**Background**

A motion-control supplier sells axis kits to builders of packaging, textile and woodworking machines, and has them made under contract. It needs an AC servo motor with its matching drive. The motor bolts to the machine. The drive is screwed to the back plate of a control cabinet.

**Goals**

- 220 V AC supply, 1.2 kW, 3000 rpm.
- 4 Nm continuous and 12 Nm peak at the shaft, without a gearbox.
- Shaft position known to 0.05 degrees.
- A belt pull of 600 N across the middle of the key, with 180 N along the shaft, for 10,000 hours at 3000 rpm.
- Settings can be read and changed on the drive's front without a computer, and are guarded against a stray touch.
- 20,000 kits a year.

**Constraints**

- The machine has a 95 mm recess, four M8 threads on a 130 mm circle, and room for a 110 mm square flange.
- Couplings and pulleys need a 19 h6 shaft standing 55 mm out, a 6 x 6 x 40 mm key and an M6 thread in the end.
- Motor: at most 210 mm behind the mounting face and 115 mm above the shaft's axis, with its connectors closed.
- Drive: at most 65 mm wide, 230 mm high and 210 mm deep, with its power plug but without cables.
- Kit: at most 7.5 kg.
- Motor IP65, drive IP20, both in air up to 40 °C.
- Plastics that enclose mains parts in the drive: UL 94 V-0.
- Existing cable sets must fit: size 28 circular connectors with 4 and 15 pins on the motor; high-density D-subs with 44 and 15 pins and a six-pin IEEE 1394 socket on the drive. Mains and motor wires are clamped without soldering.

# The design

**Four newton metres in a 110 frame**

I start at the air gap. A rotor 58.5 mm across and 60 mm long has 11,000 mm² of surface. 4 Nm at its 29 mm radius is 137 N, or 12 kPa, which is reasonable for a motor cooled only by its housing. So I take permanent magnets, eight poles and a 60 mm stack.

The winding decides the length. Coils that span a whole pole need about 20 mm of overhang at each end, and would bring the motor right up to the 210 mm limit. Twelve coils, each on its own tooth, stand only 9.5 mm beyond the stack, end plate included. Their price is cogging. Twelve slots and eight poles cog every 360/24 = 15 degrees, so I split the rotor into two packs set 7.5 degrees apart. One sheet serves both: its ribs set one magnet half that angle off its tab, and the second pack goes on turned over.

Four coils of 40 turns to a phase should give 54 V per 1000 rpm. At 3000 rpm that is 162 V, or 229 V at the crest, under the 310 V that rectified 220 V gives. The torque constant is 54/104.7 x √3 = 0.89 Nm/A cold. With hot magnets I estimate 4.2 Nm at 5 A and 12.2 Nm at 15 A. The margins are thin, and 5 A in 0.9 mm wire is 7.9 A/mm², so the temperature rise needs a test.

**Holding the stack in a hot housing**

The housing could be die cast. But with one degree of draft, a bore 118 mm long tapers by 2 mm on the radius, and turning that away opens the porous core of the casting. An extruded 6063 section needs no draft, carries its ribs for nothing, and lets me bore both spigot seats and the stack's seat in one chucking.

The stack is shrunk in, with 100.1 mm sheets in a 100 mm bore. Aluminium outgrows steel by 100 x 11.5e-6 x 70 K = 0.08 mm, and the loosest pair starts with only 0.09 mm. So a 4 mm pin engages a notch in the stack. At 12 Nm it carries about 250 N, or 20 MPa in shear.

At 20,000 kits there are 2.4 million stator sheets a year and as many for the rotor, so both are stamped in progressive dies from strip with bonding varnish. Shields, encoder cover and connector pedestal are A380 die castings, turned or drilled only where they fit something. Aluminium also keeps the mass down.

**Belt pull**

The load acts 45.5 mm in front of the front bearing's centre, and the bearings are 111 mm apart. The front one carries 600 x 156.5/111 = 846 N, the rear one 246 N. A 20 mm bore is the next standard size over a 19 mm shaft, so the front bearing is a 6204. With 180 N of thrust and 70 N of preload, its equivalent load is 0.56 x 846 + 1.85 x 250 = 940 N. Its life is (12,700/940)³ = 2,470 million turns, or 13,700 hours.

Shoulders and two circlips fix the front bearing both ways, so the coupling stays where it was set. The rear 6203 floats against a wave washer. The C45 shaft sees 35 MPa of bending at the front bearing, and 34 MPa in the circlip's groove beside it, where the sharp corners may triple that to 103 MPa; C45 stands about 250 MPa in rotating bending. At 12 Nm the key's flank carries 1,260 N on 34 x 2.5 mm, or 15 MPa.

An encoder of 2500 lines gives 10,000 edges a turn, or 0.036 degrees. Its hollow hub sits straight on the shaft's stub, and a two-winged spring plate keeps the body from turning while it follows the shaft's end float.

**Keeping water out**

A lip seal closes the shaft, O-rings close three spigots, and three identical gaskets close the pedestal and both receptacles. The pedestal lifts the power connector 25 mm and gives the leads room for a loop to solder by. Tethered caps close the connectors.

**A drive 50 mm wide**

The link capacitors are 50 mm long. Standing on the board, whose top lies 29 mm from the fin side, they would reach 79 mm. I lay them under the board, ahead of the heat sink. The power board nearly fills the drive's depth and height, so the control board stands over it on 12 mm spacers.

At about 4% loss the power stage sheds 50 W. The fins have under 0.04 m² of surface. In still air, at 6 W/m²K and 40 K, that carries some 10 W, so a fan is needed. At one end of the drive, a 60 mm fan would face a fin channel only 17.5 mm deep and waste most of its area. I sink it into the fins from the side, and it blows out towards both ends. At half its free flow of 26 m³/h the air warms by about 12 K. A slot in the heat sink's front wall sends some of it over the capacitors.

An extrusion could give the fins and the back plate, but not the board bosses, the cover's arms, the earth lug or the mounting tab. One die casting gives them all and becomes the chassis.

Two PC-ABS V0 covers, injection moulded, close the rest. Five digits and four keys sit behind a smoked flap that clicks shut; I estimate 4 N at its finger tab. The sockets are bought to suit the cable sets, and an eleven-pole spring-clamp plug takes mains and motor wires. Whoever pulls that plug to open the drive must be warned while the capacitors are still live. Level with the plug's yellow tag, the charge lamp would be hidden from straight ahead, so it shines through a hole 9 mm above the tag. The lamp itself isn't in the model yet.

**Leads, assembly and service**

Three phase leads rise through a rubber bush into the pedestal. The earth lead is the longest of the four there, so it comes taut last. The encoder lead makes a spare turn, so that its cover can come off.

The stator drops into the hot housing over its pin. The rotor is pressed into the bearing in the front shield, and rotor and shield go in together. Rear shield, encoder and cover follow. In the drive, the fan, braking resistor and insulating sheet go onto the heat sink first, then the stepped cover, display, power board and control board. The vented cover slides on from the front. For service the plugs, flap and side screw come out, and it slides off again.

**Check against the brief**

- 220 V, 1.2 kW, 3000 rpm: met by calculation, if the motor holds its torque; 4 Nm x 314 rad/s = 1.26 kW.
- 4 Nm continuous, 12 Nm peak: to be tested, with estimated margins of 5% and 2%; a shortfall would call for a longer stack.
- 0.05 degrees: met in resolution, 0.036; the encoder's own error is to be tested.
- Belt pull and thrust for 10,000 hours: met for the bearings' fatigue life, 13,700 by calculation; the life of grease and lip seal in a hot motor is to be tested.
- Settings on the front, guarded: met, by five digits and four keys behind the flap.
- 20,000 a year: the processes suit it, but the makers' capacity isn't shown and has to be worked out.
- Machine and coupling sizes: met, with a 95 mm spigot, 9 mm holes on 130 mm and a 110 mm flange; the 19 h6 shaft stands 55 mm out, with a 6 x 6 x 40 mm key and an M6 thread.
- Motor size: met, 189 of 210 mm behind the face and 103 of 115 mm above the axis.
- Drive size: met, 58 of 65 mm wide from the fan's screw heads to the tag in the power plug, 202 of 230 mm high (207 with the flap open) and 190 of 210 mm deep over the plug's link.
- 7.5 kg: estimated at 6.8 kg, to be weighed.
- IP65, IP20 and 40 °C: to be tested.
- V-0 plastics: met by grade in both covers and the bezel; the flap in front of the bezel is plain polycarbonate, and must change to a V-0 grade.
- Cable sets: the connectors match; the two D-sub flanges lie only 1 mm apart, so the cables' hoods are to be tested side by side; if they touch, the sockets must move apart.

Some weak spots stay open. Under the receptacles the gasket's land narrows to 1.5 mm at the middle of each side, and no metal stop limits its squeeze there, so each seat needs stops 0.8 mm high. The drive's lower mounting screw lies behind the cover's corner, so the driver leans about 6 degrees, which takes a socket screw and a ball-ended key. The side screw is driven from the side, so a drive in a tight row must come off its plate before it is opened; if the buyer can't allow that, the screw must move to the front. There is no holding brake and no safe-torque-off input: a stop button removes the enable signal and opens an outside contactor. That would let a raised load fall, so an axis that can drop needs a spring-applied brake on its driven shaft, which closes at a stop, a drive fault or a power cut. The buyer has yet to be asked which axes can drop or need safe torque off.

design.py (build123d, millimetres) builds the pieces and their assembly, and ends with product, the parts list, where each made piece names the folder of its shop programs. Its other words: bodies: what moves as one, the first standing still; joins: how the copies of a body hold; joints: a tree, each at 0 in the pose drawn; holds_by: the pair that keeps a setting, or hand, or load; lifted: off the floor for this move; stops: copies that meet at the end of a range; cables: drawn only; order: each copy with the way it comes from, and how far; show: about six seconds of the product at work; stands: false if it is held, hung or bolted down; mounted: what a wall, door or bench holds; bends: pressed aside as the other moves; carries: the load of its use; yearly: how many are made in a year; spec: the ratings, loads, sizes and flows of such a product; drives: what moves each axis; tools: tool points with their payload; tolerances: datums, sizes and fits that matter, by piece. Part 1 of 3:

FILE: design.py
"""AC servo kit: a 110-frame motor of 4 N m at 3000 rpm, and its 220 V book-style drive."""

import functools
import math

from build123d import *


# ---------------------------------------------------------------- motor: z runs back from the mounting face, y is up
FLANGE, FLANGE_T, FLANGE_R = 110, 12, 9
PILOT_D, PILOT_H = 95, 5  # IEC 60072 style spigot, h7
BOLT_CIRCLE, BOLT_HOLE, BOLT_SINK = 130, 9, 11
RIM_R, RECESS, BOSS_R = 43.5, 3, 29.5
TIE_CIRCLE, TIE_ANGLE, TIE_HOLE, TIE_BORE, TIE_SEAT, TIE_TAP = 112, 60, 5.5, 10, 6, 17
STOCK = 0.5  # on cast faces that are machined
EDGE_BREAK = 0.3  # on the turned faces of the end shields: cut round their rims and counterbores, cast round their pockets
SEAL_D, SEAL_W, SEAL_Z, LIP_D = 40, 7, -3.5, 34
FRONT_BEARING, FRONT_BEARING_Z, HUB_GRIP = (20, 47, 14), 6, 0.02  # 6204 in an N7 seat
REAR_BEARING, WAVE_H = (17, 40, 12), 1.9  # 6203 against a wave washer
CLIP_GROOVE_D, CLIP_GROOVE_W, HUB_END = 49.5, 1.85, 26  # DIN 472
SPIGOT_H, SPIGOT_PLAY, CORD, GROOVE_DEPTH, GROOVE_W, GROOVE_AT = 6, 0.02, 1.5, 1.15, 2.15, 1.8
FRONT_SPIGOT, REAR_SPIGOT, COVER_SPIGOT = 101, 99, 79
SHIELD_RIBS, POCKET_EDGE, POCKET_FLOOR = 6, FLANGE / 2 - 2.5, 4

HOUSING_END, ACROSS, BLOCK, TUBE_R, RAW_BORE, CHANNEL_D = 130, 108, 70, 53.5, 98, 4.2
HOUSING_L = HOUSING_END - FLANGE_T
RIB_FIRST, RIB_PITCH, RIB_GAP = 8, 4.5, 2.2
RIB_DEPTHS, RIB_SHALLOW = (1.8, 2.8, 4, 5, 5, 5), 1.5
TOP_GROOVES, FLANK_GROOVES, FLANK_DEPTH = (22.5, 27, 31.5), (45, 49.5), 2.5
REAR_T, REAR_WEB, REAR_HOLE = 10, 5, 28
COVER_Z, BODY_END, COVER_R, COVER_WALL, COVER_LIP = HOUSING_END + REAR_T, 189, 42.5, 3, 4.5
COVER_CIRCLE, EAR_R = 99, 4.2
POWER_Z, SIGNAL_Z = 106, 162  # centres of the two receptacles
PEDESTAL, PEDESTAL_H, PEDESTAL_WALL = 40, 24.5, 3
PEDESTAL_FLOOR, FLOOR_SLOT, FOOT, FOOT_PITCH, COVER_HOLE = 4, (30.5, 14.4), (17, 7), 23, 24
PLUG_PITCH, PLUG_FLANGE, PLUG_FLANGE_T, SHELL_D, SHELL_H, PIN_R, CUP_DROP = 30, 38, 3, 32, 18, 5, 9  # size 28 receptacle
GASKET, GASKET_HOLE, GASKET_T, GASKET_SET = 39.6, 33, 1, 0.8
LEAD_HOLE, LEAD_Z, EARTH_Z, LUG_REACH = 12, 114, 102, 7.5
CAP_D, CAP_RIM, CAP_H, CAP_SKIRT, CAP_T, STRAP_W, CAP_TAB = 37, 41, 20, 4, 1.5, 9, 28

STACK_Z, SHEET, SHEETS = 38, 0.5, 120
STACK = SHEET * SHEETS
STATOR_D, STATOR_BORE, SHRINK, SLOTS = 100, 60, 0.1, 12
LOCK_PIN, LOCK_PIN_HOLE, LOCK_PIN_Z, LOCK_NOTCH = (4, 6), 3.98, 94, (4.1, 47.6)  # it clocks the stack, and takes the torque when heat eases the shrink fit
INSULATOR_D, FUNNEL = 98.6, 9  # the notch in the end insulator leads the stack onto that pin
TOOTH_W, TIP_U, SLOT_U, SLOT_MOUTH, SLOT_CORNER = 8.5, 31.5, 43.5, 3, 0.35
PEG_R, PEG_HOLE, PEGS = 46.5, 3, 3
PEG_TRAVEL = 0.6  # the pegs' holes are radial slots: they centre the end insulator however it has shrunk
LINER_T, LINER_R, END_PLATE, END_TURN, END_WALL = 0.55, 0.3, 3, 6.5, 9
WEDGE_T, WEDGE_OUT = 0.55, 4
LINER_L = STACK + 2 * END_PLATE
WEDGE_L, WEDGE_U = LINER_L + 2 * WEDGE_OUT, TIP_U + LINER_T
CORE_R, CORE_BORE, POLES, SKEW, KEEPER = 25.5, 24, 8, 7.5, 1.2
CORE_HOLE, CORE_HOLE_R = 4, 18.5
CORE_KEYWAY, CORE_TAB = (5, 10), (4.9, 10.2)  # width, and distance from the axis; in line with the output key
MAGNET_T, MAGNET_EDGE, GLUE, WRAP_T = 3.5, 1.2, 0.05, 0.25
RING_D, RING_T, RING_HOLES, RING_HOLE, RING_HOLE_R = 54, 5, 12, 4, 21
RING_BORE = 23.98  # under the packs' bore, since brass grows more than the shaft in a hot rotor
SHAFT_D, SHAFT_OUT, TIP_TAP, SEAT_GRIP, CORE_GRIP = 19, 55, 16, 0.01, 0.04  # 19 h6, tapped M6
SHOULDER_Z = -PILOT_H - 1  # IEC 60072: a hub stops on this square shoulder, clear of the boss
COLLAR_D, COLLAR_L, STOP_D, WAIST_D, NECK_D, STUB_D, STUB_L, STUB_TAP = 26, 4, 29, 22, 14, 9, 13, 10
KEY_W, KEY_L, KEY_DEPTH, KEY_Z, KEY_HOLE, KEY_ANGLE = 6, 40, 3.5, -32.5, 10, 170  # DIN 6885 A
ENCODER_Z, ENCODER_D, ENCODER_L, ENCODER_HUB, HUB_L, WING_R, WING_T = COVER_Z + 3, 48, 32, 15, 36, 29.5, 0.2
WING_BOSS_D, WING_BOSS_H, WING_ARM, WING_LEG = 22, 1, 10, 25  # the wings' arms spring free from a boss under the body out to their legs
HUB_FLATS, WING_W, WING_TRIM = 13, 18, 10  # to phase it by: a spanner's size, and degrees each way in the wings' slots
FILM = 0.2
MOTOR_LABEL, MOTOR_LABEL_Z = (30, 38), 39

# ---------------------------------------------------------------- drive: x runs back from the front, y from the display end, z from the fin side
DEPTH, HEIGHT, WIDTH, NOSE = 168, 190, 50, 10  # the front is NOSE narrower than the body
WALL, GAP = 2, 0.2
COVE, COVE_UPRIGHT = WALL / 2, 1.5  # the covers' inside corners: along the floor, and between the walls
SEAM, SEAM_JOG, JOG_Y = 26, 18, (109, 113)
STEP_X, STEP_PITCH, STEP_RUN, STEPS = 16, 6, 1.5, 3
CHEVRON = ((0, 0), (78, 4), (HEIGHT, -2))  # along the steps: y, and how far they lie back
VENT_W, VENT_X, VENT_PITCH, VENT_WEB = 2.2, (12, 152), 30, 4
SIDE_ROWS, END_ROWS, SHORT_ROW = (12.5, 17.5, 22.5, 27.5), (30, 35, 40, 45), 25
CATCH_X, CATCH_W, CATCH_T, BARB = 52, 6, 1.2, 0.6
GUIDES_X, GUIDE_L, GUIDE_H, LEAD_IN = (32, 74), 8, 3, 1  # lips and chamfers that steer the vented cover home
SINK_X, BASE_Z, BASE_T, BACK_T = 95, 17.5, 4, 4
BASE_TOP = BASE_Z + BASE_T
FIN_X, FIN_PITCH, FINS, FIN_ROOT, FIN_TIP, FIN_Y, FIN_SLOPE, FIN_PAD_Y = 105, 7.5, 8, 3, 1.6, (8, 187), 8, 62
AIR_Y, AIR_Z, AIR_W = (80, 120), 13.5, 6  # a slot in the front wall lets the fan blow on the link capacitors
LUG_Z, LUG_H, LUG_T, LUG_SCREWS = (3.5, 24.5), 12, 8, (9.5, 20)
TAB_W, TAB_H, MOUNT_HOLE, MOUNT_IN = 14.5, 9.5, 4.6, 5.5  # for M4
CORNER_HOLE, CORNER_R, CORNER_BEVEL = (4.5, 4.5), 2.5, 16  # the round hole as (y, z), the plate's corner, and the front wall's before it
SIDE_SCREW = (162, 96)
EARS, EAR_SCREWS_X = ((14, 1), (172, -1)), (64, 89.5)  # the arms that carry the stepped cover: y, and the side of their rib
FAN_AT, FAN_Z, FAN_S, FAN_T, FAN_P, FAN_HUB, FAN_BORE = (131, 100), 10, 60, 10, 50, 29, 57
FAN_LEAD, FAN_LEAD_D, EAR_HOLE = (159, 137), 8, 3.4  # the fan's plug passes its hole
GUARD_WIRE, GUARD_RINGS, GUARD_KNEE, GUARD_TIP = 1.6, (7, 13, 19, 25), (17, 22), 3.5
MODULE_AT, MODULE, MODULE_PITCH, SEAT_Z = (130, 135), (34, 85, 5.5), 77, 22
MODULE_ROW, POWER_PITCH, SIGNAL_PITCH = 19, 7, 2.8  # its two rows of leads
THERMAL_T = 0.1  # the pads under module and braking resistor
MODULE_Z, RESISTOR_Z = SEAT_Z + THERMAL_T, BASE_TOP + THERMAL_T
RESISTOR_AT, RESISTOR, RESISTOR_PITCH = (131.25, 15), (52, 18, 10), 45
BOARD_T, POWER_BOARD_Z, SPACER, SPACER_TAP = 1.6, 27.7, 12, 7
POWER_TOP = POWER_BOARD_Z + BOARD_T
CONTROL_FACE = POWER_TOP + SPACER
BOARD_X, BOARD_Y, POWER_END, NOTCH = 3, 27, (157.5, 186), (22, 128.5)
CONTROL_END, CONTROL_NOTCH, BOARD_HOLE, ACCESS_HOLE = (100, 127.5), (48, 86), 3.2, 10  # the notch leaves the fuses free
POSTS, LONE_POST = ((27, 33), (27, 80), (27, 121), (89, 33), (84, 64)), (40, 181)
SINK_BOSSES = ((103, 33), (151, 33), (103, 181), (151, 181))
EARTH_BOSS, SCREEN_BOSS, SCREEN_POST = SINK_BOSSES[2], SINK_BOSSES[0], POSTS[0]  # earth for the power plug, and for the signal sockets' shells
CAPACITOR, CAPACITOR_X, CAPACITORS_Y, BEDDING = (22, 50), 36, (95.5, 119, 142.5), 0.5  # they lie under the board with their vents to the front
CAPACITOR_PITCH, CAPACITOR_BEND, CAPACITOR_Z = 10, 3.5, POWER_BOARD_Z - BEDDING - CAPACITOR[0] / 2
SUPPLY_AT, SUPPLY, RELAY_AT, RELAY = (62, 59), (25.4, 45.7, 21.5), (107.25, 57), (12.7, 29, 15.7)
PRECHARGE_AT, PRECHARGE, PRECHARGE_PITCH, STAND_OFF = (124, 81), (35, 9.5, 9.5), 40, 2
STACK_AT, STACK_PINS = (58, 33), 10  # the header between the boards
FAN_SOCKET, BRAKE_SOCKET, DISPLAY_SOCKET = (143, 42), (25, 152.5), (44, 45)
PORT_Z, PORT_W, PORT_Y = 35, 10.6, (29.2, 115.2)
LOCK_X, LOCK_HOLE = BOARD_X + 10.89, 3.2  # board locks of right-angle high-density D-subs, behind their flanges
CN1_Y, CN1_POSTS, CN2A_Y, CN2A_POSTS = 56.4, 47.04, 99.4, 24.99  # D-sub shells B and E, IEC 60807-3
CN2B_Y, CN2B_Z, CN2B = 122, 33.5, (7.4, 13.5)  # IEEE 1394 six-pin socket
POLE_Y, POLE_PITCH, POLE_COUNT, HEADER_Z, PLUG_X, PLUG_Z = 132.5, 5, 11, (POWER_TOP, 37.8), (-18, -4), (28.3, 41.3)
POLE_MID, POLE_L = POLE_Y + POLE_PITCH * (POLE_COUNT - 1) / 2, POLE_PITCH * POLE_COUNT + 1
WIRE_Z, LEVER_Z = 35.3, 31
LAMP_AT = (175, 44)  # above the yellow tag, which would hide it
FLAP_H, FLAP_T, CHEEK, CHEEK_T, HINGE = 25, 1.5, 5.5, 1.5, (8, 4.5)
GRIP, GRIP_RAMP, GRIP_RIDGES, RIDGE_PITCH = (1.5, 3.5, 10), 2, 3, 1.5  # the finger tab: how far it stands out, its height and width
PIVOT_D, PIVOT_IN, PIVOT_PLAY = 2.4, 1.1, 0.2
NUB_R, NUB_ANGLE, NUB_IN, NUB_TIP = 3.6, 140, 0.3, 0.4  # the detent, from the pivot; about 4 N at the tab
BEZEL_X, BEZEL_Y, BEZEL_Z, BEZEL_WALL, BEZEL_SCREW = (4, 13.5), (2.3, 25), (12.1, 47.9), 1.6, (36, 13)
BEZEL_BEVEL = 0.6  # it clears the covers' inside corners
PANEL_Z = (NOSE + WIDTH) / 2
DIGITS, DIGITS_Y, KEYS_Y, KEY_PITCH, KEYS, BUTTON_D = (30, 8.5, 7), 8.5, 20.3, 8, 4, 3.4
DISPLAY_SCREWS, DISPLAY_SCREWS_Y, DISPLAY_PLUG_Y = 26, 15.5, 19.5
DISPLAY_BOARD, SWITCH_H = (31.4, 3, 24.5), 1.6  # width, from y, to y
DRIVE_LABEL, DRIVE_LABEL_AT, STICKER, STICKER_Y = (72, 92), (81.5, 95.5), (30, 10), 41

# ---------------------------------------------------------------- how the two units stand
MOTOR = Plane((0, 0, FLANGE / 2), x_dir=(-1, 0, 0), z_dir=(0, 1, 0)).location
DRIVE = Plane((99, 2, 0), x_dir=(0, 1, 0), z_dir=(1, 0, 0)).location
LOW = (Align.CENTER, Align.CENTER, Align.MIN)


def polar(r, angle):
    return r * math.cos(math.radians(angle)), r * math.sin(math.radians(angle))


def turned(point, angle):
    c, s = polar(1, angle)
    return point[0] * c - point[1] * s, point[0] * s + point[1] * c


def square(pitch, x=0, y=0):
    return [(x + a * pitch / 2, y + b * pitch / 2) for a, b in ((1, 1), (-1, 1), (-1, -1), (1, -1))]


TIES = [polar(TIE_CIRCLE / 2, TIE_ANGLE + 90 * k) for k in range(4)]
BOLTS = [polar(BOLT_CIRCLE / 2, 45 + 90 * k) for k in range(4)]
COVER_SCREWS = [polar(COVER_CIRCLE / 2, 45 + 90 * k) for k in range(4)]
FAN_SCREWS = square(FAN_P, *FAN_AT)
MODULE_SCREWS = [(MODULE_AT[0], MODULE_AT[1] + s * MODULE_PITCH / 2) for s in (-1, 1)]
RESISTOR_SCREWS = [(RESISTOR_AT[0] + s * RESISTOR_PITCH / 2, RESISTOR_AT[1]) for s in (-1, 1)]
SINK_EARS = [(x, y) for y, _ in EARS for x in EAR_SCREWS_X]
FOOT_SCREWS = [(s * FOOT_PITCH / 2, 0) for s in (-1, 1)]
KEY_PLACES = [(k - (KEYS - 1) / 2) * KEY_PITCH for k in range(KEYS)]
POSTS_Y = [y + s * pitch / 2 for y, pitch in ((CN1_Y, CN1_POSTS), (CN2A_Y, CN2A_POSTS)) for s in (-1, 1)]
POWER_LEADS = [(k - 5) * POWER_PITCH for k in range(11)]
SIGNAL_LEADS = [(k - 12) * SIGNAL_PITCH for k in range(24) if k not in (15, 18, 21)]  # with gaps round the three floating supplies
POLES_Y = [POLE_Y + k * POLE_PITCH for k in range(POLE_COUNT)]  # L1 L2 L3 P D C N U V W PE


def outline(points, plane=Plane.XY):
    """A face through (x, y) corners; a third number rounds that corner."""
    area = sum(a[0] * b[1] - b[0] * a[1] for a, b in zip(points, [*points[1:], points[0]]))
    face = Face(Wire.make_polygon([p[:2] for p in (points if area > 0 else points[::-1])]))
    for x, y, r in (p for p in points if len(p) > 2):
        face = face.fillet_2d(r, [face.vertices().sort_by_distance((x, y, 0))[0]])
    return plane * face


def section(points):
    """Half the section of a round piece, as (r, z) corners."""
    return outline(points, Plane.XZ)


def block(x, y, z):
    """A box between the pairs x, y and z."""
    return Solid.make_box(x[1] - x[0], y[1] - y[0], z[1] - z[0], Plane((x[0], y[0], z[0])))


def oblong(x, y, z=0, r=0):
    """A rectangle between the pairs x and y, at the height z."""
    return outline([(a, b, r) if r else (a, b) for a, b in ((x[0], y[0]), (x[1], y[0]), (x[1], y[1]), (x[0], y[1]))], Plane.XY.offset(z))


def post(at, d, z0, z1, draft=0.0):
    """A round boss or core pin from z0 to z1, d across at z1 and wider towards z0."""
    plane = Plane((*at, z0), z_dir=(0, 0, math.copysign(1, z1 - z0)))
    grow = abs(z1 - z0) * math.tan(math.radians(draft))
    return Solid.make_cone(d / 2 + grow, d / 2, abs(z1 - z0), plane) if draft else Solid.make_cylinder(d / 2, abs(z1 - z0), plane)


def drilled(at, way, d, depth, tap=0, tap_depth=0):
    """A drilled hole with its 140 degree point; a thread is plain, at its major diameter."""
    mouth = [(tap / 2, 0), (tap / 2, tap_depth), (d / 2, tap_depth)] if tap else [(d / 2, 0)]
    hole = Solid.revolve(section([(0, 0), *mouth, (d / 2, depth), (0, depth + d / 2 / math.tan(math.radians(70)))]), 360, Axis.Z)
    return Plane(at, z_dir=way) * hole


def spigot(d, root, way):
    """Corners of a spigot with its O-ring groove and lead-in, from the shoulder to the end."""
    r = (d - SPIGOT_PLAY) / 2
    rows = [(r, 0), (r, GROOVE_AT), (d / 2 - GROOVE_DEPTH, GROOVE_AT), (d / 2 - GROOVE_DEPTH, GROOVE_AT + GROOVE_W), (r, GROOVE_AT + GROOVE_W), (r, SPIGOT_H - 0.5), (r - 0.5, SPIGOT_H)]
    return [(a, root + way * b) for a, b in rows]


def face_edge(part, z):
    """The outer edge of the piece's widest flat face at the height z."""
    level = [face for face in part.faces().filter_by(Plane.XY) if abs(face.center().Z - z) < 0.01]
    return max((face.outer_wire() for face in level), key=lambda wire: wire.length)


# ================================================================ motor, made pieces
def shield_pocket(r, first, last, corner):
    """The floor of a pocket between the circle r, from one angle to the other, the side of an end shield, and a corner."""
    arc = [polar(r, last + (first - last) * k / 3) for k in range(4)]
    return outline([(POCKET_EDGE, arc[-1][1], 0.6), (POCKET_EDGE, corner[1], 1), (*corner, 0.8), *[(*p, 12) for p in arc[:-1]], (*arc[-1], 0.6)])


def pocket_mouths(shield, z):
    """The edges at the height z of the pockets just cut, less the round ones. They are cast with a bevel, so that facing leaves no sharp edge."""
    return [edge for edge in shield.edges(Select.LAST) if abs(edge.center().Z - z) < 0.01 and not edge.is_closed]


@functools.cache
def front_shield_casting():
    back, top = FLANGE_T + STOCK, FLANGE_T + SPIGOT_H + STOCK
    with BuildPart() as shield:
        with BuildSketch(Plane.XY.offset(back)):
            RectangleRounded(FLANGE, FLANGE, FLANGE_R)
        extrude(amount=-back - STOCK, taper=1.4)
        Cylinder(PILOT_D / 2, 2 * top, mode=Mode.SUBTRACT)
        revolve(section([
            (19.6, -PILOT_H), (BOSS_R, -PILOT_H, 1), (BOSS_R + 2.5, RECESS - PILOT_H, 1.5), (RIM_R - 1, RECESS - PILOT_H, 1), (RIM_R, -PILOT_H, 0.8),
            (47.9, -PILOT_H), (48.1, -STOCK, 0.5), (51.1, -STOCK), (51.1, back), (50.9, top), (47.4, top), (46.7, 1, 1.5),
            (27.7, 0.8, 0.8), (27, HUB_END + STOCK), (23.2, HUB_END + STOCK), (22.4, FRONT_BEARING_Z + STOCK, 0.8), (16.6, FRONT_BEARING_Z + STOCK), (16.3, 3), (19.1, 3, 0.8)]), Axis.Z)
        with BuildSketch():
            with PolarLocations(37, SHIELD_RIBS, 15):
                Rectangle(23, 3.2)
        extrude(amount=9, taper=3)  # ribs between hub and rim
        add([post(at, BOLT_HOLE - 1.6, back, -STOCK, 2.7) for at in BOLTS] + [post(at, TIE_HOLE - 1.5, back, -STOCK, 2.7) for at in TIES], mode=Mode.SUBTRACT)
        with BuildSketch(Plane.XY.offset(POCKET_FLOOR)):
            with PolarLocations(0, len(BOLTS)):
                add(shield_pocket(52.6, 15.5, 33, (36.5, 38.3)))
                with Locations((36.8, 47.2)):
                    SlotOverall(10.5, 3, 90)
                with Locations((16.5, 51.4)):
                    SlotOverall(9, 2, -7)
        extrude(amount=back - POCKET_FLOOR, taper=-3, mode=Mode.SUBTRACT)  # pockets in the back of the corners
        chamfer(pocket_mouths(shield, back), STOCK + EDGE_BREAK)
    return shield.part


FRONT_BORE = [
    (SEAL_D / 2 + 0.5, -PILOT_H), (SEAL_D / 2, SEAL_Z - 0.2), (SEAL_D / 2, SEAL_Z + SEAL_W), (LIP_D / 2, SEAL_Z + SEAL_W), (LIP_D / 2, FRONT_BEARING_Z),
    *[((FRONT_BEARING[1] - HUB_GRIP) / 2, z) for z in (FRONT_BEARING_Z, HUB_END - 1)], (FRONT_BEARING[1] / 2 + 0.4, HUB_END)]
CLIP_Z = FRONT_BEARING_Z + FRONT_BEARING[2]


def make_front_shield():
    with BuildPart() as shield:
        add(front_shield_casting())
        revolve(section([(PILOT_D / 2 - 0.5, -PILOT_H), (PILOT_D / 2, 0.5 - PILOT_H), (PILOT_D / 2, 0), (80, 0), (80, -PILOT_H)]), Axis.Z, mode=Mode.SUBTRACT)
        revolve(section([(80, FLANGE_T), *spigot(FRONT_SPIGOT, FLANGE_T, 1), (40, FLANGE_T + SPIGOT_H), (40, 30), (80, 30)]), Axis.Z, mode=Mode.SUBTRACT)
        revolve(section([(0, -PILOT_H), *FRONT_BORE, (32, HUB_END), (32, 30), (0, 30)]), Axis.Z, mode=Mode.SUBTRACT)
        add(post((0, 0), CLIP_GROOVE_D, CLIP_Z, CLIP_Z + CLIP_GROOVE_W), mode=Mode.SUBTRACT)
        for z in (0, FLANGE_T):
            chamfer(face_edge(shield.part, z).edges(), EDGE_BREAK)
        with Locations(Plane.XY.reverse()):
            with Locations(*[(x, -y) for x, y in BOLTS]):
                CounterSinkHole(BOLT_HOLE / 2, BOLT_SINK / 2, FLANGE_T, 90)
        for at in TIES:
            add([post(at, TIE_HOLE, 0, FLANGE_T), post(at, TIE_BORE, 0, TIE_SEAT), post(at, TIE_BORE, 0, EDGE_BREAK, 45)], mode=Mode.SUBTRACT)
    return shield.part


def housing_outline():
    """Corners of the extruded section: a cross of four blocks round the tube, grooved all along."""
    edge, flank, half = ACROSS / 2, BLOCK / 2, RIB_GAP / 2
    notch = math.degrees(math.acos(flank / TUBE_R))
    tube = [polar(TUBE_R, 90 - notch + (2 * notch - 90) * k / 4) for k in range(5)]
    ribs = [(RIB_FIRST + k * RIB_PITCH, depth) for k, depth in enumerate(RIB_DEPTHS)]
    over_screw = lambda at: abs(at + TIE_CIRCLE / 2 * math.cos(math.radians(TIE_ANGLE))) < RIB_PITCH
    side = [(edge, -flank)]
    for at, depth in sorted([*ribs, *[(-at, depth) for at, depth in ribs]]):
        floor = edge - (RIB_SHALLOW if over_screw(at) else depth)
        side += [(edge, at - half), (floor, at - half), (floor, at + half), (edge, at + half)]
    side += [(edge, flank), *tube]
    top = [p for at in FLANK_GROOVES for p in ((flank, at - half), (flank - FLANK_DEPTH, at - half), (flank - FLANK_DEPTH, at + half), (flank, at + half))] + [(flank, edge)]
    top += [p for at in TOP_GROOVES[::-1] for p in ((at + half, edge), (at + half, edge - RIB_SHALLOW), (at - half, edge - RIB_SHALLOW), (at - half, edge))]
    one = side + top + [(-x, y) for x, y in (tube + top)[::-1]]
    return one + [(-x, -y) for x, y in one]


HOUSING_BORE = [
    (FRONT_SPIGOT / 2 + 0.4, 0), (FRONT_SPIGOT / 2, 1), (FRONT_SPIGOT / 2, STACK_Z - FLANGE_T - 2), (STATOR_D / 2, STACK_Z - FLANGE_T), (STATOR_D / 2, STACK_Z + STACK - FLANGE_T),
    (REAR_SPIGOT / 2, STACK_Z + STACK - FLANGE_T), (REAR_SPIGOT / 2, HOUSING_L - 1), (REAR_SPIGOT / 2 + 0.4, HOUSING_L)]
TOP_TAPS = [*[(x, POWER_Z) for x, _ in FOOT_SCREWS], (0, EARTH_Z)]  # M4, as (x, z)


@functools.cache
def housing_section():
    with BuildSketch() as profile:
        add(outline(housing_outline()))
        chamfer([v for v in profile.vertices() if max(abs(v.X), abs(v.Y)) > ACROSS / 2 - 0.01], 0.35)
    return profile.sketch


def make_housing():
    with BuildPart() as housing:
        extrude(housing_section(), HOUSING_L, dir=(0, 0, 1))
        bore = Solid.revolve(section([(0, 0), *HOUSING_BORE, (0, HOUSING_L)]), 360, Axis.Z)
        channels = [Pos(*at) * Solid.revolve(section([(0, 0), (2.5, 0), (2.5, TIE_TAP), (CHANNEL_D / 2, TIE_TAP), (CHANNEL_D / 2, HOUSING_L - TIE_TAP), (2.5, HOUSING_L - TIE_TAP), (2.5, HOUSING_L), (0, HOUSING_L)]), 360, Axis.Z) for at in TIES]
        under_pedestal = [*[(at, 4) for at in TOP_TAPS], ((0, LOCK_PIN_Z), LOCK_PIN_HOLE), ((0, LEAD_Z), LEAD_HOLE)]
        add([bore, *channels, *[Solid.make_cylinder(d / 2, 12, Plane((x, ACROSS / 2, z - FLANGE_T), z_dir=(0, -1, 0))) for (x, z), d in under_pedestal]], mode=Mode.SUBTRACT)
    return housing.part


HALF_SLOT = math.radians(180 / SLOTS)


def slot_outline():
    """One slot, about the x axis, between two parallel teeth; it opens into the bore."""
    c, s, flank = math.cos(HALF_SLOT), math.sin(HALF_SLOT), TOOTH_W / 2
    corners = ((SLOT_U, flank + SLOT_CORNER), (SLOT_U - SLOT_CORNER, flank), (TIP_U + SLOT_CORNER, flank), (TIP_U, flank + SLOT_CORNER))
    half = [(u * c + v * s, u * s - v * c) for u, v in corners] + [((TIP_U - SLOT_MOUTH / 2 * s) / c, SLOT_MOUTH / 2), (STATOR_BORE / 2 - 1, SLOT_MOUTH / 2)]
    return [(SLOT_U / c, 0), *half, *[(x, -y) for x, y in half[::-1]]]


SLOT_ANGLES = [(k + 0.5) * 360 / SLOTS for k in range(SLOTS)]
PEG_ANGLES = [k * 360 / PEGS - 90 for k in range(PEGS)]
PEG_PLACES = [polar(PEG_R, angle) for angle in PEG_ANGLES]
NOTCH_OUTLINE = [(s * LOCK_NOTCH[0] / 2, y) for s, y in ((-1, LOCK_NOTCH[1]), (1, LOCK_NOTCH[1]), (1, STATOR_D / 2 + 0.5), (-1, STATOR_D / 2 + 0.5))]


def make_stator_lamination():
    with BuildPart() as lamination:
        with BuildSketch():
            Circle((STATOR_D + SHRINK) / 2)
            Circle(STATOR_BORE / 2, mode=Mode.SUBTRACT)
            with PolarLocations(0, SLOTS, SLOT_ANGLES[0]):
                add(outline(slot_outline()), mode=Mode.SUBTRACT)
            with PolarLocations(PEG_R, PEGS, PEG_ANGLES[0]):
                SlotCenterToCenter(PEG_TRAVEL, PEG_HOLE, mode=Mode.SUBTRACT)
            add(outline(NOTCH_OUTLINE), mode=Mode.SUBTRACT)
        extrude(amount=SHEET)
    return lamination.part


def make_end_insulator():
    """Covers the end of the stack; the end turns lie between its lips and its rim."""
    top = END_PLATE + END_WALL
    with BuildPart() as insulator:
        with BuildSketch():
            Circle(INSULATOR_D / 2)
            Circle(STATOR_BORE / 2 + 0.2, mode=Mode.SUBTRACT)
            with PolarLocations(0, SLOTS, SLOT_ANGLES[0]):
                add(outline(slot_outline()), mode=Mode.SUBTRACT)
        extrude(amount=END_PLATE)
        throat = LOCK_NOTCH[0] / 2
        extrude(outline([(-throat, 0), (throat, 0), (throat, 0.5), (FUNNEL / 2, END_PLATE), (-FUNNEL / 2, END_PLATE), (-throat, 0.5)], Plane.XZ.offset(-LOCK_NOTCH[1])), 3, dir=(0, 1, 0), mode=Mode.SUBTRACT)
        revolve(section([(PEG_R - 1.4, END_PLATE), (PEG_R + 0.1, END_PLATE), (PEG_R, top), (PEG_R - 1.3, top)]), Axis.Z)
        with BuildSketch(Plane.XY.offset(END_PLATE)):
            with PolarLocations(TIP_U - 0.6, SLOTS):
                Rectangle(1.2, TOOTH_W)
        extrude(amount=END_TURN, taper=0.6)
        add([post(at, PEG_HOLE - 0.15, 0, -2.5, 1) for at in PEG_PLACES])
        chamfer(insulator.edges().group_by(Axis.Z)[0], 0.5)  # lead-ins
    return insulator.part


def by_tooth(u, v):
    """A point of the slot's upper half, given along and across its tooth."""
    return turned((u, -v), 180 / SLOTS)


def on_shoe(u, y):
    """The point of the slot that lies u along the tooth and y off the slot's middle."""
    return (u - y * math.sin(HALF_SLOT)) / math.cos(HALF_SLOT), y


def mirrored(half):
    return [*half, *[(x, -y, *r) for x, y, *r in half[::-1] if abs(y) > 1e-6]]


def liner_outline(inset):
    """The liner's run round the slot, inset from the iron: from the mouth, behind the shoe, up the tooth and over the bottom."""
    flank = TOOTH_W / 2 + inset
    return mirrored([on_shoe(TIP_U + inset, SLOT_MOUTH / 2), by_tooth(TIP_U + inset, flank), by_tooth(SLOT_U - inset, flank), on_shoe(SLOT_U - inset, 0)])


def liner_section():
    rounded = lambda run, r: [run[0], *[(*p, r) for p in run[1:-1]], run[-1]]
    return outline(rounded(liner_outline(0), LINER_R + LINER_T) + rounded(liner_outline(LINER_T), LINER_R)[::-1])


def make_slot_liner():
    with BuildPart() as liner:
        extrude(liner_section(), LINER_L, dir=(0, 0, 1))
    return liner.part


def wedge_outline():
    """A tee: its bar lies on the liner's lips and shuts the mouth, its stem parts the two phases in the slot."""
    end, back = TOOTH_W / 2 + LINER_T + LINER_R, WEDGE_U + WEDGE_T
    tip = on_shoe(SLOT_U - LINER_T, WEDGE_T / 2)[0] - 0.1
    return mirrored([on_shoe(WEDGE_U, 0), by_tooth(WEDGE_U, end), by_tooth(back, end), on_shoe(back, WEDGE_T / 2), (tip, WEDGE_T / 2)])


def make_slot_wedge():
    with BuildPart() as wedge:
        extrude(outline(wedge_outline()), WEDGE_L, dir=(0, 0, 1))
    return wedge.part


def core_outline():
    """The rim of a rotor sheet: the ribs that locate the magnets, half the skew off the tab."""
    rib = [(CORE_R - 1, -KEEPER / 2), (CORE_R + 1, -KEEPER / 2, 0.3), (CORE_R + 1, KEEPER / 2, 0.3), (CORE_R - 1, KEEPER / 2)]
    with BuildSketch() as rim:
        Circle(CORE_R)
        for k in range(POLES):
            add(outline(rib).rotate(Axis.Z, (k + 0.5) * 360 / POLES + SKEW / 2))
    return rim.sketch


def make_rotor_lamination():
    """Its tab runs in the shaft's keyway; the second pack goes on turned over, which gives the skew."""
    with BuildPart() as lamination:
        with BuildSketch():
            add(core_outline())
            Circle(CORE_BORE / 2, mode=Mode.SUBTRACT)
            with Locations((CORE_TAB[1], 0)):
                Rectangle(3, CORE_TAB[0], align=(Align.MIN, Align.CENTER))
            with PolarLocations(CORE_HOLE_R, POLES // 2):
                Circle(CORE_HOLE / 2, mode=Mode.SUBTRACT)
        extrude(amount=SHEET)
    return lamination.part


def make_balance_ring():
    with BuildPart() as ring:
        Cylinder(RING_D / 2, RING_T, align=LOW)
        Hole(RING_BORE / 2)
        chamfer(ring.edges().filter_by(GeomType.CIRCLE), 0.5)
        with PolarLocations(RING_HOLE_R, RING_HOLES):
            Hole(RING_HOLE / 2)
    return ring.part


REAR_BEARING_Z = HOUSING_END - REAR_BEARING[2]
SHAFT_END = ENCODER_Z + STUB_L
STOP_Z, CORE_END = STACK_Z - RING_T, STACK_Z + STACK + RING_T + 1
SHAFT_STEPS = [  # diameter, from, to, and the chamfers at its front and at its back: a lead-in, or only a broken edge on a narrow shoulder
    (SHAFT_D, -SHAFT_OUT, SHOULDER_Z, 0.5, 0), (FRONT_BEARING[0] + SEAT_GRIP, SHOULDER_Z, CLIP_Z, 0.1, 0), (COLLAR_D, CLIP_Z, CLIP_Z + COLLAR_L, 0.5, 0),
    (STOP_D, CLIP_Z + COLLAR_L, STOP_Z, 0.5, 0.2), (CORE_BORE + CORE_GRIP, STOP_Z, CORE_END, 0, 0.5), (WAIST_D, CORE_END, REAR_BEARING_Z, 0, 0.5),
    (REAR_BEARING[0] + SEAT_GRIP, REAR_BEARING_Z, HOUSING_END + 1, 0, 0.5), (NECK_D, HOUSING_END + 1, ENCODER_Z, 0, 0.5), (STUB_D - 0.01, ENCODER_Z, SHAFT_END, 0, 0.5)]
SHAFT_GROOVE = (19, FRONT_BEARING_Z - 1.3, FRONT_BEARING_Z)  # DIN 471
CORE_KEYWAY_Z = (STACK_Z, REAR_BEARING_Z + 1)  # centres of its ends; it runs out of the waist


def shaft_outline():
    """(r, z) from the tip to the stub."""
    points = [p for d, start, end, front, back in SHAFT_STEPS for p in ((d / 2 - front, start), (d / 2, start + front), (d / 2, end - back), (d / 2 - back, end))]
    return list(dict.fromkeys(points))


def make_shaft():
    with BuildPart() as shaft:
        revolve(section([(0, -SHAFT_OUT), *shaft_outline(), (0, SHAFT_END)]), Axis.Z)
        d, start, end = SHAFT_GROOVE
        revolve(section([(d / 2, start), (d, start), (d, end), (d / 2, end)]), Axis.Z, mode=Mode.SUBTRACT)
        add([drilled((0, 0, -SHAFT_OUT), (0, 0, 1), 5, TIP_TAP + 4, 6, TIP_TAP), drilled((0, 0, SHAFT_END), (0, 0, -1), 3.3, STUB_TAP + 3, 4, STUB_TAP)], mode=Mode.SUBTRACT)
        add([Solid.make_cone(3.5, 2.5, 1.73, Plane((0, 0, -SHAFT_OUT))), Solid.make_cone(2.5, 1.5, 1.73, Plane((0, 0, SHAFT_END), z_dir=(0, 0, -1)))], mode=Mode.SUBTRACT)  # 60 degree centres
        with BuildSketch(Plane((SHAFT_D / 2 - KEY_DEPTH, 0, KEY_Z), x_dir=(0, 0, 1), z_dir=(1, 0, 0))):
            SlotOverall(KEY_L, KEY_W)
        extrude(amount=KEY_W, mode=Mode.SUBTRACT)
        with BuildSketch(Plane((CORE_KEYWAY[1], 0, sum(CORE_KEYWAY_Z) / 2), x_dir=(0, 0, 1), z_dir=(1, 0, 0))):
            SlotCenterToCenter(CORE_KEYWAY_Z[1] - CORE_KEYWAY_Z[0], CORE_KEYWAY[0])
        extrude(amount=CORE_KEYWAY[0], mode=Mode.SUBTRACT)
    return shaft.part


@functools.cache
def rear_shield_casting():
    back, nose = REAR_T + STOCK, -REAR_BEARING[2] - 1 - STOCK
    with BuildPart() as shield:
        with BuildSketch(Plane.XY.offset(-STOCK)) as plate:
            RectangleRounded(FLANGE, BLOCK + 1, 2)
            RectangleRounded(BLOCK + 1, FLANGE, 2)
            Circle(TUBE_R + 0.5)
            fillet([v for v in plate.vertices() if abs(math.hypot(v.X, v.Y) - TUBE_R - 0.5) < 0.01], 1.5)
        extrude(amount=back + STOCK, taper=1.5)
        Cylinder(REAR_SPIGOT / 2 - 2, 4 * REAR_T, mode=Mode.SUBTRACT)
        revolve(section([
            (13.6, WAVE_H - STOCK), (19.1, WAVE_H - STOCK, 0.8), (19.7, nose), (24, nose), (24.8, REAR_WEB, 2), (45, REAR_WEB, 1.5), (45.6, -SPIGOT_H - STOCK), (49.9, -SPIGOT_H - STOCK),
            (50.1, -STOCK), (50.1, back), (40.1, back, 0.8), (39.9, back + SPIGOT_H), (35.9, back + SPIGOT_H), (35.5, back, 0.8), (22, back), (21.7, REAR_WEB + 1, 1), (13.9, REAR_WEB + 1)]), Axis.Z)
        add([post(at, TIE_HOLE - 1.5, back, -STOCK, 2.7) for at in TIES], mode=Mode.SUBTRACT)
        with BuildSketch(Plane.XY.offset(POCKET_FLOOR)):
            with PolarLocations(0, len(TIES)):
                add(shield_pocket(48, -26, 22, (39.5, 32.5)))
                with Locations((41, -29.8)):
                    Circle(1.8)
        extrude(amount=back - POCKET_FLOOR, taper=-3, mode=Mode.SUBTRACT)  # pockets in the back of the four blocks
        chamfer(pocket_mouths(shield, back), STOCK + EDGE_BREAK)
    return shield.part


REAR_BORE = [(REAR_BEARING[1] / 2 + 0.4, -REAR_BEARING[2] - 1), (REAR_BEARING[1] / 2 + 0.01, -REAR_BEARING[2]), (REAR_BEARING[1] / 2 + 0.01, WAVE_H), (REAR_HOLE / 2 + 0.3, WAVE_H), (REAR_HOLE / 2 + 0.3, REAR_WEB + 1.5)]
WING_SCREWS, COVER_TAP, WING_SEAT = [(-WING_R, 0), (WING_R, 0)], 6.5, 34.5


def make_rear_shield():
    with BuildPart() as shield:
        add(rear_shield_casting())
        revolve(section([(80, 0), *spigot(REAR_SPIGOT, 0, -1), (35, -SPIGOT_H), (35, REAR_BORE[0][1]), *REAR_BORE, (0, REAR_BORE[-1][1]), (0, -20), (80, -20)]), Axis.Z, mode=Mode.SUBTRACT)
        revolve(section([(80, REAR_T), *spigot(COVER_SPIGOT, REAR_T, 1), (WING_SEAT + 1.7, REAR_T + SPIGOT_H), (WING_SEAT + 1.7, REAR_T), (0, REAR_T), (0, 20), (80, 20)]), Axis.Z, mode=Mode.SUBTRACT)
        for z in (0, REAR_T):
            chamfer(face_edge(shield.part, z).edges(), EDGE_BREAK)
        add([post(at, TIE_HOLE, 0, REAR_T) for at in TIES] + [post(at, 3, 0, REAR_T) for at in WING_SCREWS], mode=Mode.SUBTRACT)
        add([drilled((*at, REAR_T), (0, 0, -1), 3.3, COVER_TAP + 1.3, 4, COVER_TAP) for at in COVER_SCREWS], mode=Mode.SUBTRACT)
    return shield.part


def pedestal_room(depth, draft):
    """The room between the four screw bosses of a receptacle's seat, along z from its mouth."""
    with BuildPart() as room:
        for z in (0, depth):
            lean = z * math.tan(math.radians(draft))
            far, near = PEDESTAL / 2 - PEDESTAL_WALL + 0.5 - lean, PLUG_PITCH / 2 - 3 - lean
            corner = [(far, near, 1.5 - lean), (near, near, 3 + lean), (near, far, 1.5 - lean)]
            with BuildSketch(Plane.XY.offset(z)):
                add(outline([(*turned((x, y), 90 * k), r) for k in range(4) for x, y, r in corner]))
        loft(ruled=True)
    return room.part


COVER_L, SEAT_AT = BODY_END - COVER_Z, SIGNAL_Z - COVER_Z
SEAT = Plane((0, ACROSS / 2, SEAT_AT), x_dir=(1, 0, 0), z_dir=(0, -1, 0))


@functools.cache
def encoder_cover_rooms():
    """What the core and the slide leave open."""
    r = COVER_SPIGOT / 2 - 0.3
    room = Solid.revolve(section([(0, -STOCK), (r, -STOCK), (r - 1.2, COVER_L - COVER_WALL, 2.5), (0, COVER_L - COVER_WALL)]), 360, Axis.Z)
    wall = post((0, 0), 2 * (COVER_R - 0.6), COVER_L, 0)
    pins = [post((s * (PLUG_PITCH / 2 + 1), 42), 3.6, -STOCK, 9, 2.7) for s in (-1, 1)]  # they core the two bosses at the mouth
    return room + pins, SEAT * pedestal_room(18, 2.2) - wall + SEAT * post((0, 0), COVER_HOLE, 5, 22, 2.5)


@functools.cache
def encoder_cover_casting():
    with BuildPart() as cover:
        revolve(section([(0, -STOCK), (COVER_R + 0.4, -STOCK), (COVER_R - 0.6, COVER_L, 5), (0, COVER_L)]), Axis.Z)
        add(post((0, 0), 2 * COVER_R + 4.5, -STOCK, COVER_LIP, 2.5))
        with BuildSketch(Plane.XY.offset(-STOCK)):
            with PolarLocations(COVER_CIRCLE / 2 - 4, len(COVER_SCREWS), 45):
                SlotCenterToCenter(8, 2 * EAR_R)
        extrude(amount=COVER_LIP + STOCK, taper=2.5)
        extrude(oblong((-PEDESTAL / 2 - 0.5, PEDESTAL / 2 + 0.5), (20, ACROSS / 2 + 2), -STOCK), SEAT_AT + PEDESTAL / 2 + STOCK, taper=1)
        add(block((-30, 30), (ACROSS / 2, 60), (-1, COVER_L)), mode=Mode.SUBTRACT)
        add(list(encoder_cover_rooms()), mode=Mode.SUBTRACT)
    return cover.part


COVER_BORE = [(COVER_SPIGOT / 2 + 0.4, 0), (COVER_SPIGOT / 2, 1), (COVER_SPIGOT / 2, SPIGOT_H + 0.5), (COVER_SPIGOT / 2 - 1, SPIGOT_H + 1.5)]
SEAT_TAP = 7


def make_encoder_cover():
    with BuildPart() as cover:
        add(encoder_cover_casting())
        revolve(section([(0, -1), (80, -1), (80, 0), *COVER_BORE, (0, COVER_BORE[-1][1])]), Axis.Z, mode=Mode.SUBTRACT)
        add([post(at, 4.5, 0, COVER_LIP) for at in COVER_SCREWS], mode=Mode.SUBTRACT)
        add([drilled((x, ACROSS / 2, z), (0, -1, 0), 2.5, SEAT_TAP + 1.5, 3, SEAT_TAP) for x, z in square(PLUG_PITCH, 0, SEAT_AT)], mode=Mode.SUBTRACT)
    return cover.part


@functools.cache
def pedestal_casting():
    """Open at the top. Its two feet stand on bare metal of the housing: they earth it, and set the gasket's squeeze."""
    room = Plane((0, 0, PEDESTAL_H), z_dir=(0, 0, -1)) * pedestal_room(PEDESTAL_H - PEDESTAL_FLOOR, 2.1)
    with BuildPart() as pedestal:
        with BuildSketch():
            RectangleRounded(PEDESTAL + 0.8, PEDESTAL + 0.8, 2.5)
        extrude(amount=PEDESTAL_H, taper=1)
        add(room, mode=Mode.SUBTRACT)
        with BuildSketch():
            SlotOverall(*FLOOR_SLOT, 90)
        extrude(amount=PEDESTAL_FLOOR, taper=-3, mode=Mode.SUBTRACT)
        with BuildSketch():
            with Locations(*FOOT_SCREWS):
                SlotOverall(*FOOT, 90)
        extrude(amount=-GASKET_SET, taper=10)
    return pedestal.part


def make_pedestal():
    with BuildPart() as pedestal:
        add(pedestal_casting())
        add([post(at, 4.5, -GASKET_SET, PEDESTAL_FLOOR) for at in FOOT_SCREWS], mode=Mode.SUBTRACT)
        add([drilled((*at, PEDESTAL_H), (0, 0, -1), 2.5, SEAT_TAP + 1.5, 3, SEAT_TAP) for at in square(PLUG_PITCH)], mode=Mode.SUBTRACT)  # blind, so that no water follows a screw in
    return pedestal.part


def make_gasket():
    with BuildPart() as gasket:
        with BuildSketch():
            RectangleRounded(GASKET, GASKET, 2)
            Circle(GASKET_HOLE / 2, mode=Mode.SUBTRACT)
            with Locations(*square(PLUG_PITCH)):
                Circle(1.7, mode=Mode.SUBTRACT)
        extrude(amount=GASKET_T)
    return gasket.part


CAP_GRIP = SHELL_D - 0.8


def make_cap():
    """A dust cap with its pull tab, and the strap to a ring round the receptacle's neck."""
    bend = (CAP_H - CAP_T) / 2
    with BuildPart() as cap:
        revolve(section([(0, CAP_H), (CAP_RIM / 2, CAP_H, 0.5), (CAP_RIM / 2, CAP_H - CAP_T, 0.5), (CAP_D / 2, CAP_H - CAP_T), (CAP_D / 2, CAP_SKIRT, 0.5), (0, CAP_SKIRT)]), Axis.Z)
        Cylinder(SHELL_D / 2 + 1.5, CAP_T, align=LOW)
        with BuildSketch(Plane.XY.offset(CAP_H - CAP_T)):
            with Locations((-CAP_TAB + 7, 0)):
                SlotOverall(14, STRAP_W)
        extrude(amount=CAP_T)
        with BuildSketch(Plane.XZ):
            with Locations((CAP_D / 2, CAP_H / 2)):
                Circle(bend + CAP_T / 2)
                Circle(bend - CAP_T / 2, mode=Mode.SUBTRACT)
                Rectangle(CAP_H, CAP_H, align=(Align.MAX, Align.CENTER), mode=Mode.SUBTRACT)
            with Locations((CAP_D / 2 - 2, CAP_T / 2)):
                Rectangle(4, CAP_T)
        extrude(amount=STRAP_W / 2, both=True)
        Cylinder(CAP_GRIP / 2, SHELL_H, align=LOW, mode=Mode.SUBTRACT)
    return cap.part


def label_outline(size, r=1.5):
    return [(a * size[0] / 2, b * size[1] / 2, r) for a, b in ((-1, -1), (1, -1), (1, 1), (-1, 1))]


def film(points):
    with BuildPart() as label:
        extrude(outline(points), FILM, dir=(0, 0, 1))
    return label.part


def make_motor_label():
    return film(label_outline(MOTOR_LABEL))


# ================================================================ drive, made pieces
FRONT = Plane((0, 0, 0), x_dir=(0, 1, 0), z_dir=(1, 0, 0))  # draws (y, z) on the front
END = Plane.XZ  # draws (x, z) on an end


def vent_row(stagger, end=VENT_X[1]):
    """From and to of the slots in one row; every other row is shifted by half a pitch."""
    webs = [x for k in range(6) if VENT_X[0] + 5 < (x := 22.5 + (k + stagger / 2) * VENT_PITCH) < end - VENT_WEB - 3]
    return list(zip([VENT_X[0], *[x + VENT_WEB for x in webs]], [*webs, end]))


def vents(rows, plane, depth):
    """Slots through a wall, for rows of (place across, stagger, where the row starts and ends)."""
    runs = [((max(a, first), b), (across - VENT_W / 2, across + VENT_W / 2)) for across, stagger, first, last in rows for a, b in vent_row(stagger, last) if b > first + 5]
    return [plane * Solid.extrude(oblong(x, y, -depth), (0, 0, 2 * depth)) for x, y in runs]


def seam_side():
    """All that lies on the fin side of the seam between the covers."""
    with BuildPart() as side:
        extrude(outline([(-1, -5), (HEIGHT + 1, -5), (HEIGHT + 1, SEAM_JOG), (JOG_Y[1], SEAM_JOG), (JOG_Y[0], SEAM), (-1, SEAM)], FRONT.offset(-1)), DEPTH + 2, dir=(1, 0, 0))
    return side.part


CHEEK_ROOM = BEZEL_Z[0] + NUB_IN + GAP - NOSE


def flap_room():
    """Where the flap and its two cheeks lie and swing."""
    x, y = HINGE
    with BuildPart() as room:
        extrude(outline([(-1, -1), (BEZEL_X[0], -1), (BEZEL_X[0], FLAP_H + GAP), (-1, FLAP_H + GAP + 0.1)]), WIDTH + 1, dir=(0, 0, 1))
        for z in (NOSE - 1, WIDTH - CHEEK_ROOM):
            with BuildSketch(Plane.XY.offset(z)):
                add(outline([(0, -1), (x + y + 0.1, -1), (x + y + 0.1, y), (x, 2 * y + 0.2), (CHEEK + 0.1, 2 * y + 0.2), (CHEEK + 0.1, FLAP_H + GAP), (0, FLAP_H + GAP)]))
                with Locations(HINGE):
                    Circle(y + 0.4)
            extrude(amount=CHEEK_ROOM + 1)
    return room.part

@functools.cache
def front_windows():
    with BuildPart() as windows:
        with BuildSketch(FRONT):
            with Locations((sum(PORT_Y) / 2, PORT_Z)):
                RectangleRounded(PORT_Y[1] - PORT_Y[0], PORT_W, 4)
            with Locations((CN2B_Y, CN2B_Z - 0.5)):
                RectangleRounded(CN2B[0] + 2, CN2B[1] + 2, 0.5)
                RectangleRounded(5, CN2B[1] + 7, 0.5)  # for the plug's latches
            with Locations((POLE_MID, sum(HEADER_Z) / 2 - 0.5)):
                RectangleRounded(POLE_L + 1.5, 11.5, 0.5)
            with Locations(LAMP_AT):
                Circle(1)  # charge lamp
        extrude(amount=WALL + 0.5, both=True)
    return windows.part


@functools.cache
def end_vents(y):
    rows = [(z, k % 2, VENT_X[0] + (14 if y == 0 else 0), VENT_X[1]) for k, z in enumerate(END_ROWS[::-1])]
    return vents(rows + [(SHORT_ROW, 0, VENT_X[0], SINK_X - 12.5)] * (y > 0), END.offset(-y), WALL + 0.5)


def shell_room():
    """The inside of the vented cover."""
    inset = WALL - 0.1
    with BuildPart() as room:
        extrude(oblong((inset, DEPTH + 9), (inset, HEIGHT - inset), SEAM_JOG, COVE_UPRIGHT), WIDTH - WALL - SEAM_JOG, taper=0.55)
        fillet(room.faces().sort_by(Axis.Z)[-1].edges(), COVE)
    return room.part


def make_vented_cover():
    rows = [(y, k % 2, *VENT_X) for k, y in enumerate(SIDE_ROWS[::-1])] + [(HEIGHT - y, k % 2, *VENT_X) for k, y in enumerate(SIDE_ROWS)]
    cuts, windows = [shell_room(), seam_side(), flap_room()], [front_windows(), *end_vents(0), *end_vents(HEIGHT), *vents(rows, Plane.XY.offset(WIDTH), WALL)]
    back = DEPTH - BACK_T - GAP
    with BuildPart() as cover:
        add(block((0, DEPTH), (0, HEIGHT), (SEAM_JOG, WIDTH)))
        fillet(cover.edges().filter_by(Axis.Y).group_by(Axis.Z)[-1].sort_by(Axis.X)[0], 0.6)
        add(cuts, mode=Mode.SUBTRACT)
        extrude(outline([(SINK_X - 2 * GAP, 0), (SINK_X - GAP, SEAM), (back - 0.3, SEAM), (back, WIDTH - WALL), (DEPTH + 1, WIDTH - WALL), (DEPTH + 1, 0)], END), HEIGHT, dir=(0, 1, 0), mode=Mode.SUBTRACT)  # round the heat sink
        with Locations((*SIDE_SCREW, WIDTH)):
            CounterSinkHole(1.7, 2.9, WALL, 90)
        add(windows, mode=Mode.SUBTRACT)
        extrude(outline([(DEPTH - LEAD_IN, HEIGHT), (DEPTH, HEIGHT - LEAD_IN), (DEPTH, HEIGHT)], Plane.XY.offset(WIDTH)), WALL, dir=(0, 0, -1), mode=Mode.SUBTRACT)  # lead-in past the mounting tab
        jog = outline([(WALL - LEAD_IN, JOG_Y[1]), (WALL + GAP, JOG_Y[1]), (WALL + GAP, JOG_Y[1] + LEAD_IN + GAP)], Plane.XY.offset(SEAM_JOG))
        add(Solid.extrude(jog, (0, JOG_Y[0] - JOG_Y[1], SEAM - SEAM_JOG)), mode=Mode.SUBTRACT)  # lead-in behind the seam's jog
    return cover.part


def stair(inset):
    """What the three steps take off the fin side, inset into the wall, where their corners are round; they bend back to a point."""
    rise, corner = NOSE / STEPS, [COVE_UPRIGHT] * (inset > 0)
    x = STEP_X + inset * math.tan(math.atan2(rise, STEP_RUN) / 2)
    run = [(*p, *corner) for k in range(STEPS) for p in ((x + k * STEP_PITCH, NOSE - k * rise + inset), (x + k * STEP_PITCH + STEP_RUN, NOSE - (k + 1) * rise + inset))]
    with BuildPart() as cut:
        for (y0, back0), (y1, back1) in zip(CHEVRON, CHEVRON[1:]):
            face = outline([(a + back0, *b) for a, *b in [(-10, NOSE + inset), *run, (DEPTH, inset), (DEPTH, -5), (-10, -5)]], END.offset(-y0))
            add(Solid.extrude(face, (back1 - back0, y1 - y0, 0)))
    return cut.part


@functools.cache
def stepped_room():
    """The inside of the stepped cover."""
    inset = WALL - 0.1
    floor = stair(WALL)
    with BuildPart() as room:
        extrude(oblong((inset, SINK_X + 9), (inset, HEIGHT - inset), SEAM, COVE_UPRIGHT), -SEAM, taper=0.55)
        add(floor, mode=Mode.SUBTRACT)
        walls = [face for face in room.faces() if abs(face.normal_at().Z) < 0.1]
        fillet([edge for wall in walls for edge in wall.edges() if sum(edge in other.edges() for other in walls) == 1 and edge.center().Z < SEAM - 1], COVE)
    return room.part


BACK_STOP = (BEZEL_X[1] + BOARD_T + 0.1, DISPLAY_BOARD[2] - 0.1)
CATCHES = ((0, 1, END_ROWS[1], SEAM), (HEIGHT, -1, SHORT_ROW, SEAM_JOG))  # end, the way inward, the vent row that it catches in, and the rim


def catch(y, way, z, rim):
    """A spring tab behind the seam, whose barb drops into the end of a vent slot; it has a ramp each way."""
    x, face = CATCH_X + 0.3, y + way * (WALL + 0.15)
    with BuildPart() as tab:
        extrude(outline([(y + way, 1), (face + way * (CATCH_T + 0.4), 1), (face + way * CATCH_T, z + 1.5), (face, z + 1.5), (face, rim), (y + way, rim)], FRONT.offset(x - CATCH_W)), CATCH_W, dir=(1, 0, 0))
        extrude(outline([(x - 4.5, face), (x - 1.6, face - way * (BARB + 0.15)), (x - 1.1, face - way * (BARB + 0.15)), (x - 0.3, face)], Plane.XY.offset(z - 0.8)), 1.6, dir=(0, 0, 1))
    return tab.part


def guide(x, y, way, rim):
    """A lip behind the seam, with a ramp at its front, on a pad of the end wall."""
    face, back = y + way * (WALL + 0.1), y + way * (WALL + 1.6)
    with BuildPart() as lip:
        extrude(oblong((x - 0.3, x + GUIDE_L + 0.3), sorted((y + way, back + way * 0.3)), 1), rim - 1, taper=0.55)
        ramp = [(x, face + way * LEAD_IN), (x + 3 * LEAD_IN, face), (x + GUIDE_L, face), (x + GUIDE_L, back), (x, back)]
        extrude(outline(ramp, Plane.XY.offset(rim)), GUIDE_H, taper=0.55)
    return lip.part


def make_stepped_cover():
    room, outside, fin_side, flap = stepped_room(), stair(0), seam_side(), flap_room()
    inside = stair(WALL)
    tabs = [catch(*c) for c in CATCHES] + [guide(x, y, way, rim) for y, way, _, rim in CATCHES for x in GUIDES_X]
    with BuildPart() as cover:
        extrude(outline([(0, 0), (SINK_X - GAP, 0), (SINK_X - GAP, WALL), (SINK_X - 0.45, SEAM), (0, SEAM)], END), HEIGHT, dir=(0, 1, 0))
        add(fin_side, mode=Mode.INTERSECT)
        add([room, flap], mode=Mode.SUBTRACT)
        add(tabs)
        x, y = BACK_STOP  # a T-shaped post behind the display board takes the push on the keys
        loft([oblong((x, x + 27), (y - 0.75, y + 0.75), 1), oblong((x + 0.4, x + 4), (y - 0.4, y + 0.4), PANEL_Z + 8)], ruled=True)
        loft([oblong((x, x + 1.6), (y - 2.1, y + 2.1), 1), oblong((x + 0.4, x + 1.2), (y - 1.7, y + 1.7), PANEL_Z + 8)], ruled=True)
        for y, side in EARS:  # ribs tie the screw bosses to the end walls
            for x in EAR_SCREWS_X:
                extrude(oblong((x - 0.6, x + 0.6), sorted((y, 1 if side > 0 else HEIGHT - 1)), 1), BASE_Z - 3, taper=0.55)
        for at in (*POSTS, LONE_POST):  # for threaded inserts
            add(post(at, 7, 1, POWER_BOARD_Z, 0.6))
            add([post(at, 3.91, POWER_BOARD_Z, POWER_BOARD_Z - 5.5, 0.6), post(at, 3.3, POWER_BOARD_Z, 1, 0.6) - inside], mode=Mode.SUBTRACT)
        for at, top in (*[(at, BASE_Z) for at in SINK_EARS], (BEZEL_SCREW, BEZEL_Z[0])):  # for tapping screws
            add(post(at, 5.8, 1, top, 0.6))
            add(post(at, 2.1, top, WALL, 0.6), mode=Mode.SUBTRACT)
        add(outside, mode=Mode.SUBTRACT)
    return cover.part


FIN_PLACES = [FIN_X + k * FIN_PITCH for k in range(FINS)]
BACK_X = DEPTH - BACK_T
SEAT_SIZE = (MODULE[0] + 2, MODULE[1] + 2)


def back_face(z):
    """x of the mounting plate's inner face, which leans 2 degrees from the base."""
    return BACK_X + abs(z - BASE_TOP) * math.tan(math.radians(2))
